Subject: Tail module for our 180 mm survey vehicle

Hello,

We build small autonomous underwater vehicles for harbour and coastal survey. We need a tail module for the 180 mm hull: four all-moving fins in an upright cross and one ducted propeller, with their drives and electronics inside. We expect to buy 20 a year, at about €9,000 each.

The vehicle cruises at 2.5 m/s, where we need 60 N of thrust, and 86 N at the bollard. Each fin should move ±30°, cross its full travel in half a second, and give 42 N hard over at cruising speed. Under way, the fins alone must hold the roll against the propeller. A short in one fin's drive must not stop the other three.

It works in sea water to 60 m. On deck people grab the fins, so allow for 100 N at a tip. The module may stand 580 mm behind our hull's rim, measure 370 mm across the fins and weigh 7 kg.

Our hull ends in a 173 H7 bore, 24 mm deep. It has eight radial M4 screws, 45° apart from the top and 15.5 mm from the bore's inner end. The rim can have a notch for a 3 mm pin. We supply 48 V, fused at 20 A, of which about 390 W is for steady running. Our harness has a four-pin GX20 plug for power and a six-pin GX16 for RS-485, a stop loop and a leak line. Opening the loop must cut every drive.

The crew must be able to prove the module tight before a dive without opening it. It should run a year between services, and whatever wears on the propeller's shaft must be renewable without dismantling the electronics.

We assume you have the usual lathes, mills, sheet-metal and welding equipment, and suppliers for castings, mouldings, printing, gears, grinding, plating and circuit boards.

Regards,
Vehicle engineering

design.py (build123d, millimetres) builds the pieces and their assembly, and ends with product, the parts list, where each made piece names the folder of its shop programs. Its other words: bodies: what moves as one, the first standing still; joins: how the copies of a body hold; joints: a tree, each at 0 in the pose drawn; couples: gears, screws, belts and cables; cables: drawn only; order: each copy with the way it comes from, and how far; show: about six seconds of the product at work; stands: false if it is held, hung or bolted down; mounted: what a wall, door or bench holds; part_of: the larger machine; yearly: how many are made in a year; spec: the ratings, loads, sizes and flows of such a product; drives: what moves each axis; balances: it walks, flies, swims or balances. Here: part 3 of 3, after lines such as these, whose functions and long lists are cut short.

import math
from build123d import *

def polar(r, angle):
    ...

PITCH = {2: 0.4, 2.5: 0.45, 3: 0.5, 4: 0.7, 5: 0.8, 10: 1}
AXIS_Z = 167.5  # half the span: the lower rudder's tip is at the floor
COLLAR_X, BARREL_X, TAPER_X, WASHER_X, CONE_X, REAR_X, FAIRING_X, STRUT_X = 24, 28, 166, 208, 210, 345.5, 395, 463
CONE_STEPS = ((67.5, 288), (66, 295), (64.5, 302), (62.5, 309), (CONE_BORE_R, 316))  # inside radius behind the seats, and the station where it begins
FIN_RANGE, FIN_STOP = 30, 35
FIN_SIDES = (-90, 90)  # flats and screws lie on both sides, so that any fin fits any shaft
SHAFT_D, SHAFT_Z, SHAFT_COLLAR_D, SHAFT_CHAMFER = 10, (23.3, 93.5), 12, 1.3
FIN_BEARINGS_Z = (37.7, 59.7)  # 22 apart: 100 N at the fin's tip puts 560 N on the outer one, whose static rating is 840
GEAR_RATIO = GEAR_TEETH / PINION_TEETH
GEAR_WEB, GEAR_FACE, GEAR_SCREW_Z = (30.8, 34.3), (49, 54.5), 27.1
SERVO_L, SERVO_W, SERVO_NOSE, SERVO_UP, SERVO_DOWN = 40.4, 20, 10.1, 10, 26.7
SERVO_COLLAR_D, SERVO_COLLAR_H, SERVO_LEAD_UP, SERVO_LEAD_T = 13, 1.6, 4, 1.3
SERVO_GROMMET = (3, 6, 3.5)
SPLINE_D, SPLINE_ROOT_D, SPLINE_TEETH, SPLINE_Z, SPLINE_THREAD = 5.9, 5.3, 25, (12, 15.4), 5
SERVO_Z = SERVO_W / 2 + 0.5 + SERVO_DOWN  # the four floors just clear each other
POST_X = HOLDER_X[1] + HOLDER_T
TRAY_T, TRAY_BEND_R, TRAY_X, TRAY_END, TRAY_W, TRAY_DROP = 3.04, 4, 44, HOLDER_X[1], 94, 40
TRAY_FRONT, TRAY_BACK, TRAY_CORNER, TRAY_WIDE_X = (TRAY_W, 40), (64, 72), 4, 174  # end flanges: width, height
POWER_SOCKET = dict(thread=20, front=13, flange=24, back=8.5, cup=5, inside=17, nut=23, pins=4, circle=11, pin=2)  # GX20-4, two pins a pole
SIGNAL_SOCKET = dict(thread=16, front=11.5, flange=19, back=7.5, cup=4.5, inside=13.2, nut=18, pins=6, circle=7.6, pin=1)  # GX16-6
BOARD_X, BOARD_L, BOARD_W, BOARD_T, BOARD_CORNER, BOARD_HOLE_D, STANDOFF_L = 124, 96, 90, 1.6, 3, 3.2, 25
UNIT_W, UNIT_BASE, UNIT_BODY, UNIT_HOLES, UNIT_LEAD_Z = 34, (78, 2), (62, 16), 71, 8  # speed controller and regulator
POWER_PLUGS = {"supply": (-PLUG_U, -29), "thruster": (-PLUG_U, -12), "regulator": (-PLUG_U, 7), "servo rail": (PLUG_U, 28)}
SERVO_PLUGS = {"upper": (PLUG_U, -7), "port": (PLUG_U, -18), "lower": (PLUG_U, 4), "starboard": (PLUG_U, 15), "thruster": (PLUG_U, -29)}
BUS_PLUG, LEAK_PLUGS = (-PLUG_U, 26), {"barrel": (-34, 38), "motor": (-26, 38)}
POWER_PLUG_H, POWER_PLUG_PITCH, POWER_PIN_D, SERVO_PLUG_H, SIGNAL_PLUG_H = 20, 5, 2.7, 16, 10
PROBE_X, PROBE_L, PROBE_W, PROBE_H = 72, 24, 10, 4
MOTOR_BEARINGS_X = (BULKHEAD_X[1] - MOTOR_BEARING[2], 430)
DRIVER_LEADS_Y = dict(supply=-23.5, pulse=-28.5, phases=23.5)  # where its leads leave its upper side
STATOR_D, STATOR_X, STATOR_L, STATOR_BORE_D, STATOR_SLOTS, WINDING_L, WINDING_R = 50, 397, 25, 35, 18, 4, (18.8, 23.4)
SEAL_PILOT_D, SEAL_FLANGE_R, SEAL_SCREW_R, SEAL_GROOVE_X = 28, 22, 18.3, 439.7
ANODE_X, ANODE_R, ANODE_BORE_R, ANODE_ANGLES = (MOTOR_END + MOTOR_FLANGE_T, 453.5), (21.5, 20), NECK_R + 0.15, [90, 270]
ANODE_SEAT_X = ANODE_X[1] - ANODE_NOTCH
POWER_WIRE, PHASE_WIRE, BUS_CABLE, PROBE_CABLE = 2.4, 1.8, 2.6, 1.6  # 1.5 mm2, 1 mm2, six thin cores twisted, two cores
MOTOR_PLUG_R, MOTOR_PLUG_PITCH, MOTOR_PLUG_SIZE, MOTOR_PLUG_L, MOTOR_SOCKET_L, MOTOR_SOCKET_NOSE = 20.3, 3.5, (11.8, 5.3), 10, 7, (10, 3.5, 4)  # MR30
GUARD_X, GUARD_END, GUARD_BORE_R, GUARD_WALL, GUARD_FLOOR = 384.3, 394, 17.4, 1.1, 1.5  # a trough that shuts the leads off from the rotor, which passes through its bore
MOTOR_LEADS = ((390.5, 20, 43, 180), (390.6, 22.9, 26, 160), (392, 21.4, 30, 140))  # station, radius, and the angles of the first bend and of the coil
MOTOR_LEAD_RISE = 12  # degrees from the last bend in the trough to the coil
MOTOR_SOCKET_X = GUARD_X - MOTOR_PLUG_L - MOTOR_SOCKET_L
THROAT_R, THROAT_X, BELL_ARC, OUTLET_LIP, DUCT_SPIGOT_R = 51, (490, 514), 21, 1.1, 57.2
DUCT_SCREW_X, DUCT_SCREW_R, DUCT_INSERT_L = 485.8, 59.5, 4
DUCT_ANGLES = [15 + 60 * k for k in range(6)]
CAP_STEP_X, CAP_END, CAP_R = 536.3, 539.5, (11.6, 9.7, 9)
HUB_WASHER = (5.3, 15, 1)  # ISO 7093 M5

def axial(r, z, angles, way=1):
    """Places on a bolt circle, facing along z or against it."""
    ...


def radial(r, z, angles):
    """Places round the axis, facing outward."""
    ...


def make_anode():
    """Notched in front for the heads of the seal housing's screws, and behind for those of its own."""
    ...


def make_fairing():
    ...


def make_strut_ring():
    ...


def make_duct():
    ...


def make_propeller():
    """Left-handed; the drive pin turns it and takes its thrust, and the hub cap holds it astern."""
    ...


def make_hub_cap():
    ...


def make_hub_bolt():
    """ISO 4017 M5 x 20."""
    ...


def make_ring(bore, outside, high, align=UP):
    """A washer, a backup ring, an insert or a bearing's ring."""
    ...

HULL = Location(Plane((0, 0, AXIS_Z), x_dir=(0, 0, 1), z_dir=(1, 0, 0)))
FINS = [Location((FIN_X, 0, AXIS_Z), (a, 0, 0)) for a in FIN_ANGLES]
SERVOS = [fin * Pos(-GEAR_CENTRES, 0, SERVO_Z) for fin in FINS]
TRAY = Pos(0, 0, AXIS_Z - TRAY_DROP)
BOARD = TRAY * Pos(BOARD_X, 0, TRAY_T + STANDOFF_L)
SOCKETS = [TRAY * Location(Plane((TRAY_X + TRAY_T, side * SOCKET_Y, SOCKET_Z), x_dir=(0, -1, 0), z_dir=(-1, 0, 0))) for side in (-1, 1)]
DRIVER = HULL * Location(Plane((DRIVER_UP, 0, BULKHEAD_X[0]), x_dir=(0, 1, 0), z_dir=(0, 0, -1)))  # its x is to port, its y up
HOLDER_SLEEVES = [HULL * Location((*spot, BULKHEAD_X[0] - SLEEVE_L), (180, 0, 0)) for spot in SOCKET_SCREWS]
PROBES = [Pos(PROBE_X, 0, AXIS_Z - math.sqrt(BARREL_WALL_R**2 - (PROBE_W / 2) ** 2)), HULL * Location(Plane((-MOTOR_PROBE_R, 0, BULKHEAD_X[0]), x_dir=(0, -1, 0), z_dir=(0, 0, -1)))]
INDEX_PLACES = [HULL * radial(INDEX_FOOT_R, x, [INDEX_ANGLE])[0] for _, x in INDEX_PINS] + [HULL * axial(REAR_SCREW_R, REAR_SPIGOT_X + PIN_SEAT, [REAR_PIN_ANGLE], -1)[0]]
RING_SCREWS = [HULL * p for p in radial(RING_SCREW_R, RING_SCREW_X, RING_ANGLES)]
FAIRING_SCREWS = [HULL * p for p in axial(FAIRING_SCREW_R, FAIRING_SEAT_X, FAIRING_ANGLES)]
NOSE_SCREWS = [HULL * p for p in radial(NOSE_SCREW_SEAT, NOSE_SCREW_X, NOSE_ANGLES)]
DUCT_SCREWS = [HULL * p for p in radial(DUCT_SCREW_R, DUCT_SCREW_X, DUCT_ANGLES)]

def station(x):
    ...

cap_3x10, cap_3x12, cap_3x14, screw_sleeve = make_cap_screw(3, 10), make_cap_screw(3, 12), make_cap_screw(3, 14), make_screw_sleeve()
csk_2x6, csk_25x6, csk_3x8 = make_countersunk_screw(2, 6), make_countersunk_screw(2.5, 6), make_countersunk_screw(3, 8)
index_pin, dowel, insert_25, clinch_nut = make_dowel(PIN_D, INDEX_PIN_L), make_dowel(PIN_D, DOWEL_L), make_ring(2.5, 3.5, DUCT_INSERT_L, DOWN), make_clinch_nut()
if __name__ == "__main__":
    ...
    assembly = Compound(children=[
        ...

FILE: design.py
        HULL * make_anode(),  # Anode-1
        *[HULL * p * cap_3x14 for p in axial(SEAL_SCREW_R, ANODE_SEAT_X, ANODE_ANGLES)],  # Anode screw
        HULL * make_fairing(),  # Fairing-1
        *[p * cap_3x12 for p in FAIRING_SCREWS],  # Fairing screw
        HULL * make_strut_ring(),  # Strut ring-1
        *[p * cap_3x10 for p in NOSE_SCREWS],  # Strut ring screw
        *[p * screw_sleeve for p in FAIRING_SCREWS + NOSE_SCREWS + HOLDER_SLEEVES],  # Screw sleeve
        *[HULL * p * insert_25 for p in radial(DUCT_SPIGOT_R, DUCT_SCREW_X, DUCT_ANGLES)],  # Duct insert
        HULL * make_duct(),  # Duct-1
        *[p * csk_25x6 for p in DUCT_SCREWS],  # Duct screw
        HULL * make_propeller(),  # Propeller-1
        HULL * make_hub_cap(),  # Hub cap-1
        station(CAP_END) * make_ring(*HUB_WASHER),  # Hub washer-1
        station(CAP_END + HUB_WASHER[2]) * make_hub_bolt(),  # Hub bolt-1
    ])


# ---------------------------------------------------------------- product
FIN_NAMES = ["upper rudder", "port elevator", "lower rudder", "starboard elevator"]
FORE, AFT, ABOVE, BELOW = [-1, 0, 0], [1, 0, 0], [0, 0, 1], [0, 0, -1]
HULL_BLACK, NYLON_BLACK, BLACK_STEEL = "#222325 anodised aluminium", "#1d1f1e plastic", "#2b2b2d stainless steel"  # the screws that show are blackened


def copies(name, count, group=0):
    """The group-th run of so many copies."""
    return [f"{name}-{group * count + k + 1}" for k in range(count)]


def point(place, *local):
    return [round(v, 3) for v in (place * Pos(*local)).position]


def way(place, *local):
    return [round(v, 5) for v in (place * Pos(*(local or (0, 0, 1)))).position - place.position]


def put(names, source, travel):
    return {"put": [names] if isinstance(names, str) else names, "from": source, "travel": travel}


def group(name, first, *steps):
    return {"group": name, "steps": [{"put": [first]}, *steps]}


def made(folder, material, finish):
    return {"folder": folder, "material": material, "finish": finish}


def bought(name, material=None, finish="stainless steel", grams=None, **more):
    return {"bought": name, "finish": finish, **({"material": material, "grams": grams} if material else {}), **more}


def thread(male, d, z0, z1):
    return {"male": male, "d": d, "pitch": PITCH.get(d, 1), "from": [0, 0, z0], "to": [0, 0, z1]}


def fin_steps(k):
    """Builds a cartridge aside, screws it into the cone, and fixes its gear from inside."""
    n, out, inward = k + 1, way(FINS[k]), way(FINS[k], 0, 0, -1)
    inner_ring, outer_ring = copies("Shaft O-ring", 2, k)
    lower, upper = zip(copies("Fin bearing inner", 2, k), copies("Fin bearing outer", 2, k))
    return [
        group(f"spindle {n}", f"Fin shaft-{n}", put(list(lower), inward, 25), put(f"Bearing spacer-{n}", out, 55), put(list(upper), out, 40)),
        group(f"cartridge {n}", f"Cartridge-{n}", put(inner_ring, out, 12), put(f"Backup ring-{n}", out, 10), put(outer_ring, out, 10), put(f"Seal plate-{n}", out, 10),
              put(copies("Seal plate screw", 3, k), out, 12), put(f"@spindle {n}", inward, 65), put(f"Fin shim-{n}", inward, 18), put(f"Fin circlip-{n}", inward, 18),
              put(f"Pilot O-ring-{n}", inward, 48)),
        put(f"@cartridge {n}", out, 70), put(copies("Flange screw", 6, k), out, 25),
        group(f"gear {n}", f"Fin gear-{n}", put(copies("Stop pin", 2, k), inward, 15)),
        {"put": [f"@gear {n}"], "path": [way(FINS[k], 0, 0, SHAFT_Z[0] - GEAR_FACE[1] - 1), [-85, 0, 0]]},
        put(f"Gear screw-{n}", FORE, 60),
    ]


def servo_steps(k):
    """A servo slides aft, lead first, until its nose stops on the aft holder; it is centred before its pinion goes on."""
    n, out = k + 1, way(FINS[k])
    return [put([f"Servo case-{n}", f"Servo output-{n}"], FORE, 60), put(copies("Servo screw", 2, 2 * k + 1), out, 22), put(f"Servo pinion-{n}", out, 10), put(f"Pinion screw-{n}", out, 12)]


def blade_steps(k):
    n, out = k + 1, way(FINS[k])
    return [group(f"fin {n}", f"Root fitting-{n}", put(f"Fin-{n}", out, 70)), put(f"@fin {n}", out, 45),
            *[put(copies("Fin screw", 2, 2 * k + j), way(FINS[k], *polar(1, side)), 15) for j, side in enumerate(FIN_SIDES)]]


def cable(d, colour, *corners):
    """A cable in the hull, through its corners, bent at a little over three diameters."""
    corners, through = [Vector(c) for c in corners], []
    legs = [(b - a).normalized() for a, b in zip(corners, corners[1:])]
    through.append((corners[0], legs[0]))
    for corner, before, after in zip(corners[1:], legs, legs[1:]):
        reach = max(3.4 * d, 5) * math.tan(math.radians(before.get_angle(after)) / 2)
        reach = max(reach, 2 * d)
        through += [(corner - before * reach, before), (corner + after * reach, after)]
    through.append((corners[-1], legs[-1]))
    return {"d": d, "finish": f"{colour} plastic", "through": [["hull", [round(v, 2) for v in p], [round(v, 4) for v in t]] for p, t in through]}


BOARD_TOP, UNIT_LEAD = point(BOARD, 0, 0, BOARD_T)[2], point(TRAY, 0, 0, TRAY_T + UNIT_LEAD_Z)[2]
POLES = ((1, "red"), (-1, "black"))


def regulator_pair(name):
    """From a plug at the board's edge, over and down to the end of the regulator under it."""
    (u, v), top = POWER_PLUGS[name], BOARD_TOP + POWER_PLUG_H
    end, x = math.copysign(1, u), BOARD_X + u
    return [cable(POWER_WIRE, colour, (x, y, top), (x, y, top + 10), (x + end * 17, y, top + 10), (x + end * 17, y, UNIT_LEAD), (BOARD_X + end * UNIT_BODY[0] / 2, y, UNIT_LEAD))
            for side, colour in POLES for y in [v + side * POWER_PLUG_PITCH / 2]]


def socket_lead(d, colour, start, plug, high, inner=0):
    """From a socket's solder cups up and over into a plug; inner sets it so far inside a wire of the same pole."""
    x, rise, over = BOARD_X + plug[0] - inner, start[0] + 3.5 * d + abs(inner) + inner, BOARD_TOP + high + 5 * d - inner
    return cable(d, colour, start, (rise, start[1], start[2]), (rise, plug[1], over), (x, plug[1], over), (x, plug[1], BOARD_TOP + high))


def supply_wires():
    """Two for each pole."""
    (u, v), pin, cups = POWER_PLUGS["supply"], polar(POWER_SOCKET["circle"] / 2, 45)[0], -POWER_SOCKET["back"] - POWER_SOCKET["cup"]
    return [socket_lead(PHASE_WIRE, colour, point(SOCKETS[0], -side * pin, level * pin, cups), (u, v + side * POWER_PLUG_PITCH / 2), POWER_PLUG_H, -level * PHASE_WIRE / 2) for side, colour in POLES for level in (-1, 1)]


def servo_lead(k):
    """Back through the middle of the core, and over into its plug."""
    (u, v), lead_z, core_z = list(SERVO_PLUGS.values())[k], SERVO_LEAD_UP - SERVO_DOWN, 4 - SERVO_Z
    _, y, z = point(SERVOS[k], 0, 0, core_z)
    rise, over = TRAY_END - 6 - 1.8 * k, BOARD_TOP + SERVO_PLUG_H + 7
    return cable(SERVO_LEAD_T, "orange", point(SERVOS[k], SERVO_NOSE + SERVO_GROMMET[0], 0, lead_z), point(SERVOS[k], SERVO_NOSE + 12, 0, lead_z), point(SERVOS[k], SERVO_NOSE + 12, 0, core_z),
                 (rise, y, z), (rise, v, over), (BOARD_X + u, v, over), (BOARD_X + u, v, BOARD_TOP + SERVO_PLUG_H))


def through_core(y, up):
    """The two ends of a lane between the servos' floors and the gears' hubs."""
    return (POST_X - 2, y, AXIS_Z + up), (CONE_STEPS[2][1], y, AXIS_Z + up)


def into_driver(y):
    """Over the speed controller, and down into its upper side."""
    x, _, z = point(DRIVER, 0, UNIT_W / 2, UNIT_LEAD_Z)
    return (REAR_X, y, z + 9), (x, y, z + 9), (x, y, z)


def driver_wire(side, colour):
    (u, v), over, lane = POWER_PLUGS["thruster"], AXIS_Z + 22, -6.5 + 1.5 * side
    x, y = BOARD_X + u, v + side * POWER_PLUG_PITCH / 2
    return cable(POWER_WIRE, colour, (x, y, BOARD_TOP + POWER_PLUG_H), (x, y, over), (BOARD_X, y, over), (TRAY_WIDE_X, lane, over), *through_core(lane, 7.5), *into_driver(DRIVER_LEADS_Y["supply"] + 1.5 * side))


def pulse_lead():
    (u, v), over, rise = SERVO_PLUGS["thruster"], BOARD_TOP + SERVO_PLUG_H + 7, TRAY_WIDE_X + 3
    return cable(SERVO_LEAD_T, "white", (BOARD_X + u, v, BOARD_TOP + SERVO_PLUG_H), (BOARD_X + u, v, over), (rise, v, over), (rise, -7, AXIS_Z - 7), through_core(-7, -7)[1], *into_driver(DRIVER_LEADS_Y["pulse"]))


def phase_wires(k, colour):
    """From the speed controller forward and round into the socket's back; and from the plug's back round the guard's trough to the windings."""
    lane, z = k * MOTOR_PLUG_PITCH, AXIS_Z + MOTOR_PLUG_R
    (x, _, top), y = point(DRIVER, 0, UNIT_W / 2, UNIT_LEAD_Z), DRIVER_LEADS_Y["phases"] + lane
    turn, (level, r, first, coil) = x - 16 - lane, MOTOR_LEADS[k + 1]
    last = coil - MOTOR_LEAD_RISE
    trough = [point(HULL, *polar(r, -first - (last - first) * step / 5), level) for step in range(6)]
    return [cable(PHASE_WIRE, colour, (x, y, top), (x, y, z), (turn, y, z), (turn, -lane, z), (MOTOR_SOCKET_X, -lane, z)),
            cable(PHASE_WIRE, colour, (GUARD_X, -lane, z), (level, -lane, z), *trough, point(HULL, *polar(r, -coil), STATOR_X - WINDING_L))]


def barrel_probe_lead():
    """Up the barrel's wall, past the tray."""
    (u, v), (x, _, floor), over = LEAK_PLUGS["barrel"], point(PROBES[0], PROBE_L / 2, 0, PROBE_H / 2), BOARD_TOP + SIGNAL_PLUG_H + 8
    return cable(PROBE_CABLE, "grey", (x, 0, floor), (BOARD_X + u, 0, floor), (BOARD_X + u, 36, floor + 9), (BOARD_X + u, 66, AXIS_Z - 45), (BOARD_X + u, 66, over), (BOARD_X + u, v, over),
                 (BOARD_X + u, v, BOARD_TOP + SIGNAL_PLUG_H))


def motor_probe_lead():
    (u, v), (x, y, z), over, drop = LEAK_PLUGS["motor"], point(PROBES[1], PROBE_L / 2, 0, PROBE_H / 2), AXIS_Z + 18, TRAY_WIDE_X + 3
    return cable(PROBE_CABLE, "grey", (BOARD_X + u, v, BOARD_TOP + SIGNAL_PLUG_H), (BOARD_X + u, v, over), (BOARD_X, 7, over), (drop, 7, over), (drop, 7, AXIS_Z - 7), through_core(7, -7)[1],
                 (REAR_X, y + 7, z), (x, y + 7, z), (x, y, z))


SERVO = "hobby servo standard 60 g, digital, 180 deg, 2 N m"
MOTOR = "frameless torque motor 50 x 25, bore 26, 0.75 N m, 48 V"
BONDED_SEAL = "bonded seal M10, 10.7 x 16 x 1.5, nitrile, 400 bar"
GX20, GX16 = "round panel socket GX20, 4 pins, 250 V, 10 A a pin", "round panel socket GX16, 6 pins, 125 V, 5 A"
ALLOY = "aluminium 6061-T6"
PLUGS = [*copies("Power plug", 4), *copies("Servo plug", 5), "Bus plug-1", *copies("Leak plug", 2)]

product = {
    "name": "Tail module of a 180 mm autonomous underwater vehicle",
    "yearly": 20,
    "pieces": {
        "Joint ring": made("joint_ring", ALLOY, HULL_BLACK),
        "Barrel": made("barrel", ALLOY, HULL_BLACK),
        "Port cover": made("port_cover", ALLOY, HULL_BLACK),
        "Seam washer": made("seam_washer", "acetal (POM)", NYLON_BLACK),
        "Fin cone": made("fin_cone", ALLOY, HULL_BLACK),
        "Rear cone": made("rear_cone", ALLOY, HULL_BLACK),
        "Cartridge": made("cartridge", ALLOY, HULL_BLACK),
        "Seal plate": made("seal_plate", ALLOY, HULL_BLACK),
        "Bearing spacer": made("bearing_spacer", ALLOY, "aluminium"),
        "Fin shaft": made("fin_shaft", "stainless steel 316", "stainless steel"),
        "Root fitting": made("root_fitting", "stainless steel 316", "stainless steel"),
        "Fin": made("fin", "PA12", NYLON_BLACK),
        "Fin gear": made("fin_gear", "aluminium 7075-T6", "grey anodised aluminium"),
        "Servo pinion": made("servo_pinion", "brass C360", "brass"),
        "Servo holder": made("servo_holder", ALLOY, "aluminium"),
        "Core post": made("core_post", ALLOY, "aluminium"),
        "Carrier plate": made("carrier_plate", "aluminium 5052-H32", "aluminium"),
        "Tray": made("tray", "aluminium 5052-H32", "aluminium"),
        "Tray support": made("tray_support", "PA12", "light grey plastic"),
        "Controller board": made("controller_board", "FR4", "green"),
        "Motor housing": made("motor_housing", ALLOY, HULL_BLACK),
        "Lead guard": made("lead_guard", "PA12", "light grey plastic"),
        "Socket holder": made("socket_holder", "PA12", "light grey plastic"),
        "Bearing cap": made("bearing_cap", ALLOY, "aluminium"),
        "Seal housing": made("seal_housing", ALLOY, HULL_BLACK),
        "Seal spacer": made("seal_spacer", ALLOY, "grey anodised aluminium"),
        "Anode": made("anode", "zinc", "zinc"),  # anode grade, ASTM B418 type I
        "Screw sleeve": made("screw_sleeve", ALLOY, HULL_BLACK),
        "Propeller shaft": made("propeller_shaft", "stainless steel 316", "stainless steel"),
        "Rotor hub": made("rotor_hub", ALLOY, "aluminium"),
        "Fairing": made("fairing", "PA12", NYLON_BLACK),
        "Strut ring": made("strut_ring", "PA12", NYLON_BLACK),
        "Duct": made("duct", "PA12", NYLON_BLACK),
        "Propeller": made("propeller", "PA12", NYLON_BLACK),
        "Hub cap": made("hub_cap", ALLOY, HULL_BLACK),
        "Servo case": bought(SERVO, "pa6, glass-filled", "black plastic", 58.8),
        "Servo output": bought(SERVO, "brass", "brass", 1.2, threads=[thread(False, 3, SPLINE_Z[1], SPLINE_Z[1] - SPLINE_THREAD)]),
        "Stator": bought(MOTOR, "laminated silicon steel, wound", "steel", 145),

        "Stator windings": bought(MOTOR, "copper, potted", "copper", 34),
        "Rotor": bought(MOTOR, "steel ring with neodymium magnets", "nickel", 79),
        "Speed controller": bought("sensorless brushless motor driver, 60 V, 15 A, reversible, pulse input, current limit set to 13 A", "aluminium", "blue anodised aluminium", 60),
        "Servo regulator": bought("DC-DC converter module, 48 V to 6.8 V, 12 A", "aluminium", "aluminium", 65),
        "Motor plug": bought("MR30-M cable connector, 3 pins, 15 A", "PA6", "yellow plastic", 0.9),
        "Motor socket": bought("MR30-F cable connector, 3 sockets, 15 A", "PA6", "yellow plastic", 1.1),
        "Power socket": bought(GX20, "zinc alloy, nickel plated", "nickel", 18.8, threads=[thread(True, 20, 0, POWER_SOCKET["front"])]),
        "Power socket nut": bought(GX20, "brass, nickel plated", "nickel", 2.4, threads=[thread(False, 20, TRAY_T, TRAY_T + 2)]),
        "Signal socket": bought(GX16, "zinc alloy, nickel plated", "nickel", 11.5, threads=[thread(True, 16, 0, SIGNAL_SOCKET["front"])]),
        "Signal socket nut": bought(GX16, "brass, nickel plated", "nickel", 1.4, threads=[thread(False, 16, TRAY_T, TRAY_T + 2)]),
        "Power plug": bought("XT30 board connector with its plug, 2 pins, 15 A", "PA6", "yellow plastic", 2),
        "Servo plug": bought("KK 254 board connector with its plug, 3 pins, 4 A", "PA6", "white plastic", 0.7),
        "Bus plug": bought("JST XH board connector with its plug, 6 pins, 3 A", "PA6", "white plastic", 1.2),
        "Leak plug": bought("JST XH board connector with its plug, 2 pins, 3 A", "PA6", "white plastic", 0.5),
        "Leak probe": bought("leak sensor probe, two electrodes, self-adhesive", "FR4", "blue plastic", 2),
        "Pressure sensor": bought("absolute pressure sensor, 15 to 115 kPa, 5 V, analogue output, surface-mounted", "PPS", "black plastic", 1.2),
        "Vacuum plug": bought("screw plug DIN908 M10x1, stainless, hexagon socket 5", "stainless steel 316", grams=7.3, threads=[thread(True, 10, -1.5, -8)]),
        "Bonded seal ring": bought(BONDED_SEAL, "stainless steel 316", grams=0.9),
        "Bonded seal lip": bought(BONDED_SEAL, "rubber NBR", "black rubber", 0.07),
        "Lip seal": bought("rotary shaft seal 10 x 22 x 6, pressure type, FKM, stainless spring, 10 bar", "rubber FKM", "brown rubber", 3.9),
        "Backup ring": bought("backup ring 10 x 13 x 1, PTFE, scarf-cut", "PTFE", "white plastic", 0.1),
        "Spigot O-ring": bought("ORING 167x3", finish="black rubber"),
        "Barrel O-ring": bought("ORING 146x2", finish="black rubber"),
        "Rear cone O-ring": bought("ORING 104x2", finish="black rubber"),
        "Motor O-ring": bought("ORING 52x1.5", finish="black rubber"),
        "Seal housing O-ring": bought("ORING 25x1.5", finish="black rubber"),
        "Support O-ring": bought("ORING 160x2", finish="black rubber"),
        "Pilot O-ring": bought("ORING 22x1.5", finish="black rubber"),
        "Shaft O-ring": bought("ORING 10x1.8", finish="black rubber"),
        "Fin bearing inner": bought("BEARING 6800"),
        "Fin bearing outer": bought("BEARING 6800"),
        "Motor bearing inner": bought("BEARING 6900"),
        "Motor bearing outer": bought("BEARING 6900"),
        "Fin circlip": bought("bore circlip DIN 472 19 x 1, groove 20 x 1.1", "spring steel", "blackened spring steel", 0.8, flexible=True),
        "Fin shim": bought("shim ring 13 x 19 x 0.3, steel, DIN 988", "steel", "bright steel", 0.35),
        "Wave washer": bought("wave spring washer for bearing 608, 21.6 x 17.8 x 0.3, 30 N", "spring steel", "bright steel", 0.28, flexible=True),  # a 6900 has the same outside
        "Motor circlip": bought("shaft circlip DIN 471 10 x 1, groove 9.6 x 1.1", "spring steel", "blackened spring steel", 0.43, flexible=True),
        "Stop pin": bought("hardened dowel pin 2.5 m6 x 6, steel, ISO 8734", "bearing steel 100Cr6", "bright steel", 0.23),
        "Cross pin": bought("ISO2338 3x18"),
        "Index pin": bought("ISO2338 3x8"),
        "Dowel": bought("ISO2338 3x10"),
        "Board standoff": bought("male-female hexagon standoff M3 x 25 + 6, 5.5 across flats, aluminium", ALLOY, "aluminium", 1.8, threads=[thread(True, 3, 0, -6), thread(False, 3, STANDOFF_L, STANDOFF_L - 6)]),
        "Duct insert": bought("INSERT M2.5x4", finish="brass"),
        "Clinch nut": bought("CLINCH M3"),
        # Screws and pins are A4 stainless. Every screw goes in with a medium thread-locker, which on the wet ones also seals the thread and the seat; it is not listed as a join
        # Threads and the seats under the heads are left bare, so that the screws bond each piece of the hull to the anode.
        "Ring screw": bought("ISO10642 M3x8", finish=BLACK_STEEL),
        "Flange screw": bought("ISO7380 M3x8", finish=BLACK_STEEL),
        "Seal plate screw": bought("ISO10642 M2x6", finish=BLACK_STEEL),
        "Duct screw": bought("ISO10642 M2.5x6", finish=BLACK_STEEL),
        "Cone screw": bought("ISO4762 M3x14", finish=BLACK_STEEL),
        "Rear cone screw": bought("ISO4762 M3x12"),
        "Motor screw": bought("ISO4762 M3x10"),
        "Seal housing screw": bought("ISO4762 M3x10"),
        "Strut ring screw": bought("ISO4762 M3x10", finish=BLACK_STEEL),
        "Fairing screw": bought("ISO4762 M3x12", finish=BLACK_STEEL),
        "Anode screw": bought("ISO4762 M3x14"),
        "Fin screw": bought("ISO4026 M4x5", finish=BLACK_STEEL),
        "Gear screw": bought("ISO4026 M4x5"),
        "Servo screw": bought("ISO7380 M4x8"),
        "Carrier screw": bought("ISO7380 M4x12"),
        "Holder screw": bought("ISO7380 M4x20"),
        "Support screw": bought("ISO7380 M3x12"),
        "Socket holder screw": bought("ISO7380 M3x12"),
        "Module screw": bought("ISO7380 M3x8"),
        "Board screw": bought("ISO7380 M3x6"),
        "Pinion screw": bought("ISO7380 M3x6"),
        "Hub washer": bought("large washer ISO7093 M5, 15 x 1, stainless", "stainless steel 316", grams=1.2),
        "Hub bolt": bought("ISO4017 M5x20"),
    },
    "bodies": {
        "hull": ["Fin cone-1"],
        **{name: [f"{piece}-{k + 1}" for piece in ("Fin shaft", "Root fitting", "Fin", "Fin gear", "Gear screw")] + [c for piece in ("Stop pin", "Fin bearing inner") for c in copies(piece, 2, k)] + copies("Fin screw", 4, k)
           for k, name in enumerate(FIN_NAMES)},
        **{f"{name} pinion": [f"{piece}-{k + 1}" for piece in ("Servo output", "Servo pinion", "Pinion screw")] for k, name in enumerate(FIN_NAMES)},
        "propeller": ["Propeller shaft-1", "Rotor hub-1", "Rotor-1", "Propeller-1", "Hub cap-1", "Hub washer-1", "Hub bolt-1", "Motor circlip-1", *copies("Cross pin", 2), *copies("Motor bearing inner", 2)],
    },
    "joins": [
        ["Leak probe-1", "Barrel-1", "glue"],
        ["Leak probe-2", "Rear cone-1", "glue"],
        *[[pin, seat, "press"] for pin, seat in zip(copies("Index pin", 3) + copies("Dowel", 4), ("Joint ring-1", "Joint ring-1", "Rear cone-1", "Barrel-1", "Fin cone-1", "Fin cone-1", "Rear cone-1"))],
        ["Stator-1", "Motor housing-1", "glue"],
        ["Lead guard-1", "Motor housing-1", "glue"],
        ["Motor plug-1", "Lead guard-1", "glue"],
        ["Motor socket-1", "Socket holder-1", "glue"],
        ["Rotor-1", "Rotor hub-1", "glue"],
        ["Cross pin-1", "Rotor hub-1", "press"],
        *[[c, "Propeller shaft-1", "press"] for c in ["Cross pin-1", *copies("Motor bearing inner", 2)]],
        *[[c, "Seal housing-1", "press"] for c in copies("Lip seal", 2)],
        *[[f"Fin-{k + 1}", f"Root fitting-{k + 1}", "glue"] for k in range(4)],  # potted in epoxy; the fitting's flats carry the torque
        *[[c, f"Fin gear-{k + 1}", "press"] for k in range(4) for c in copies("Stop pin", 2, k)],
        *[[c, f"Fin shaft-{k + 1}", "press"] for k in range(4) for c in copies("Fin bearing inner", 2, k)],
        *[[c, "Strut ring-1", "press"] for c in copies("Duct insert", 6)],  # knurled, and set with heat
        *[[c, "Fairing-1", "press"] for c in copies("Screw sleeve", 6)],
        *[[c, "Strut ring-1", "press"] for c in copies("Screw sleeve", 3, 2)],
        *[[c, "Tray-1", "press"] for c in copies("Clinch nut", 8)],  # the sheet flows into their undercut
        *[[c, "Controller board-1", "solder"] for c in PLUGS],  # the socket is soldered, and the plug pulls out
        ["Pressure sensor-1", "Controller board-1", "solder"],
    ],
    "joints": [
        # A fin's range is the controller's; its stop pins meet the ends of their slots 5 degrees beyond it.
        *[{"name": name, "type": "hinge", "on": "hull", "moves": name, "at": point(fin, 0, 0, FIN_BEARINGS_Z[1]), "axis": way(fin), "range": [-FIN_RANGE, FIN_RANGE]} for name, fin in zip(FIN_NAMES, FINS)],
        *[{"name": f"{name} pinion", "type": "hinge", "on": "hull", "moves": f"{name} pinion", "at": point(servo, 0, 0, SERVO_UP), "axis": way(servo)} for name, servo in zip(FIN_NAMES, SERVOS)],
        {"name": "propeller", "type": "hinge", "on": "hull", "moves": "propeller", "at": point(HULL, 0, 0, MOTOR_BEARINGS_X[1]), "axis": AFT},
    ],
    "couples": [{"follows": f"{name} pinion", "drive": name, "ratio": -GEAR_RATIO, "between": [f"Servo pinion-{k + 1}", f"Fin gear-{k + 1}"]} for k, name in enumerate(FIN_NAMES)],
    "drives": [
        # A servo stalls at 2 N m, bears a third of that steadily, and turns 375 degrees a second; the gears pass 95%.
        *[{"joint": name, "by": [f"Servo case-{k + 1}", f"Servo output-{k + 1}"], "rated": 0.95, "peak": 2.8, "speed": 375 / GEAR_RATIO} for k, name in enumerate(FIN_NAMES)],
        {"joint": "propeller", "by": ["Stator-1", "Rotor-1"], "rated": 0.75, "peak": 1.2, "speed": 18000},  # 3000 rpm: about 60 N of thrust at 2.5 m/s, 86 N at the bollard
    ],
    # Rails: 48 V from the next section by the power socket, two pins and two wires a pole (20 A); the drives' peaks together draw 12.2 A, or 590 W. Each branch has its own fuse.
    #   48 V, fuse 15 A, switched: speed controller, 6.5 A at rated torque and 10.4 A at its current limit; it feeds the motor (8 A a phase, 13 A at the peak, sensorless) by three wires and the MR30 pair in the bulkhead.
    #   48 V, fuse 3.5 A, switched: servo regulator, 1.7 A, which gives 6.8 V, 12 A back to the board for four servos (2.6 A each at stall).
    #     Each servo's 4 A plug has a 3.5 A fuse of its own: a short costs one fin, and the microcontroller reads which.
    #   48 V, fuse 0.5 A, and 10 ohms that hold the inrush to 0.005 A2s, 6% of what melts it: the board's converter, which gives 5 V, 0.5 A to microcontroller, RS-485 driver, pressure sensor and both leak probes.
    #   Both switches pass current only while the vehicle's stop loop is shut: a stop cuts all five drives by wire. On a leak or a lost bus the
    #   microcontroller opens the thruster's switch alone, and the fins stay under power, at neutral or as the vehicle commands.
    # Signals: RS-485, stop loop and leak line by the signal socket; a pulse to each servo and to the speed controller by its flat lead; a two-core lead to each probe.
    #   The microcontroller reads the pressure sensor on its board, and reports it by RS-485.
    #   Each servo reads its own potentiometer. There are no brakes. The firmware is not part of this design
    "cables": [
        *supply_wires(),
        socket_lead(BUS_CABLE, "grey", point(SOCKETS[1], 0, 0, -SIGNAL_SOCKET["back"]), BUS_PLUG, SIGNAL_PLUG_H),
        *regulator_pair("regulator"), *regulator_pair("servo rail"),
        *[driver_wire(*pole) for pole in POLES], pulse_lead(),
        *[servo_lead(k) for k in range(4)],
        *[wire for k, colour in zip((-1, 0, 1), ("blue", "yellow", "green")) for wire in phase_wires(k, colour)],
        barrel_probe_lead(), motor_probe_lead(),
    ],
    "order": [  # leads are threaded and plugged as their parts go in; O-rings are greased, and the lip seals are packed with grease and go on over a sleeve
        {"put": ["Fin cone-1"]},
        put(["Dowel-2", "Dowel-3"], FORE, 45),
        *[step for k in range(4) for step in fin_steps(k)],
        group("rotor", "Propeller shaft-1", put("Rotor hub-1", FORE, 55), put("Cross pin-1", ABOVE, 25), put("Rotor-1", AFT, 140), put(["Motor bearing inner-1", "Motor bearing outer-1"], FORE, 12)),
        group("seals", "Seal housing-1", put("Lip seal-2", FORE, 18), put("Seal spacer-1", FORE, 12), put("Lip seal-1", FORE, 10), put("Seal housing O-ring-1", FORE, 8)),
        group("guard", "Lead guard-1", put("Motor plug-1", FORE, 10)),
        group("motor", "Motor housing-1", put(["Stator-1", "Stator windings-1"], FORE, 50), put("@guard", FORE, 20), put("Motor O-ring-1", FORE, 20), put(["Motor bearing inner-2", "Motor bearing outer-2"], AFT, 18),
              put("@rotor", FORE, 150), put("Motor circlip-1", AFT, 98), put("Bearing cap-1", AFT, 98), put("@seals", AFT, 98), put(copies("Seal housing screw", 4), AFT, 98)),
        group("socket", "Socket holder-1", put("Motor socket-1", AFT, 12)),
        group("thruster", "Rear cone-1", put("Index pin-3", FORE, 12), put("Dowel-4", AFT, 15), put("Leak probe-2", FORE, 45), put("Speed controller-1", FORE, 45), put(copies("Module screw", 2), FORE, 50),
              put("@socket", FORE, 50), put(["Screw sleeve-10", "Screw sleeve-11"], FORE, 45), put(copies("Socket holder screw", 2), FORE, 50), put("Wave washer-1", AFT, 22),
              put("@motor", AFT, 25), put(copies("Motor screw", 6), AFT, 95), put("Rear cone O-ring-2", FORE, 15), put("Rear cone O-ring-1", FORE, 10)),
        put("@thruster", AFT, 20), put(copies("Rear cone screw", 8), FORE, 140),
        group("tray", "Tray-1", put(copies("Clinch nut", 6), BELOW, 6), put(copies("Clinch nut", 2, 3), AFT, 6)),
        group("core", "Servo holder-1", *[step for k in range(4) for step in servo_steps(k)], put("Carrier plate-1", FORE, 55), put(copies("Core post", 4), FORE, 45), put(copies("Holder screw", 4), AFT, 25),
              put("Servo holder-2", FORE, 12), *[put(copies("Servo screw", 2, 2 * k), way(FINS[k]), 22) for k in range(4)], put("@tray", FORE, 10), put(copies("Holder screw", 4, 1), FORE, 25)),
        put("@core", FORE, 70), put(copies("Carrier screw", 8), FORE, 40),  # the shafts stand at neutral, and each pinion's mark faces aft
        put("Power socket-1", AFT, 18), put("Power socket nut-1", FORE, 15), put("Signal socket-1", AFT, 18), put("Signal socket nut-1", FORE, 15),
        put("Servo regulator-1", ABOVE, 45), put(copies("Module screw", 2, 1), ABOVE, 45), put(copies("Board standoff", 4), ABOVE, 45),
        group("board", "Controller board-1", put([*PLUGS, "Pressure sensor-1"], ABOVE, 10)),
        put("@board", ABOVE, 30), put(copies("Board screw", 4), ABOVE, 30),
        group("barrel", "Barrel-1", put("Dowel-1", AFT, 25), put("Seam washer-1", AFT, 20), put("Barrel O-ring-1", AFT, 15), put("Barrel O-ring-2", AFT, 10),
              group("cover", "Port cover-1", put("Pilot O-ring-5", ABOVE, 10)), put("@cover", BELOW, 20), put(copies("Flange screw", 6, 4), BELOW, 18), put(["Bonded seal ring-1", "Bonded seal lip-1"], BELOW, 10), put("Vacuum plug-1", BELOW, 18),
              {"put": ["Leak probe-1"], "path": [[0, 0, 6], [-65, 0, 0]]}),
        put("@barrel", FORE, 205), put(copies("Cone screw", 8), AFT, 65),
        group("support", "Tray support-1", put("Support O-ring-1", FORE, 8)), put("@support", FORE, 20), put(copies("Support screw", 2), FORE, 25),
        group("ring", "Joint ring-1", *[put(c, way(p), 10) for c, p in zip(copies("Index pin", 2), INDEX_PLACES)],
              put("Spigot O-ring-2", FORE, 15), put("Spigot O-ring-1", FORE, 10), put("Spigot O-ring-3", AFT, 15), put("Spigot O-ring-4", AFT, 10)),
        put("@ring", FORE, 30), *[put(c, way(p), 14) for c, p in zip(copies("Ring screw", 8), RING_SCREWS)],
        put("Anode-1", AFT, 90), put(copies("Anode screw", 2), AFT, 98),
        group("fairing", "Fairing-1", put(copies("Screw sleeve", 6), AFT, 50)), put("@fairing", AFT, 145), put(copies("Fairing screw", 6), AFT, 50),
        group("struts", "Strut ring-1", *[put(c, way(p), 12) for c, p in zip(copies("Duct insert", 6), DUCT_SCREWS)]),
        put("@struts", AFT, 80), *[put(c, way(p), 20) for names in (copies("Screw sleeve", 3, 2), copies("Strut ring screw", 3)) for c, p in zip(names, NOSE_SCREWS)],
        put("Cross pin-2", ABOVE, 25), put("Propeller-1", AFT, 50), put("Hub cap-1", AFT, 10), put("Hub washer-1", AFT, 6), put("Hub bolt-1", AFT, 25),
        put("Duct-1", AFT, 70), *[put(c, way(p), 12) for c, p in zip(copies("Duct screw", 6), DUCT_SCREWS)],
        *[step for k in range(4) for step in blade_steps(k)],
    ],
    "show": [
        {"move": {"propeller": 360, "upper rudder": FIN_RANGE, "lower rudder": -FIN_RANGE}, "seconds": 1, "steady": True},
        {"move": {"propeller": 900, "upper rudder": -FIN_RANGE, "lower rudder": FIN_RANGE}, "seconds": 1.5, "steady": True},
        {"move": {"propeller": 1260, "upper rudder": 0, "lower rudder": 0, "port elevator": FIN_RANGE, "starboard elevator": -FIN_RANGE}, "seconds": 1, "steady": True},
        {"move": {"propeller": 1800, "port elevator": -FIN_RANGE, "starboard elevator": FIN_RANGE}, "seconds": 1.5, "steady": True},
        {"move": {"propeller": 2160, **{name: 15 for name in FIN_NAMES}}, "seconds": 1, "steady": True},
        {"move": {"propeller": 2520, **{name: 0 for name in FIN_NAMES}}, "seconds": 1, "steady": True},
    ],
    "balances": True,  # the vehicle swims; this module is its tail
    "stands": False,
    "mounted": ["Joint ring-1"],
    "part_of": "autonomous underwater vehicle",
    "spec": {
        "size": [544, 2 * AXIS_Z, 2 * AXIS_Z],
        "grams": 5500,
        "volts": 48,
        "ip": 68,  # to 60 m, once the next section closes the joint ring
        "watts": 390,
        "loads": [
            *[{"on": f"Fin-{k + 1}", "newtons": 42, "way": way(fin, 0, 1, 0), "at": point(fin, -18, 0, 120)} for k, fin in enumerate(FINS)],  # hard over at 2.5 m/s
            {"on": "Fin-1", "newtons": 100, "way": way(FINS[0], 0, 1, 0), "at": point(FINS[0], 0, 0, AXIS_Z - 5)},  # a hand at the tip, on deck
            {"on": "Propeller-1", "newtons": 86, "way": FORE},
        ],
    },
}
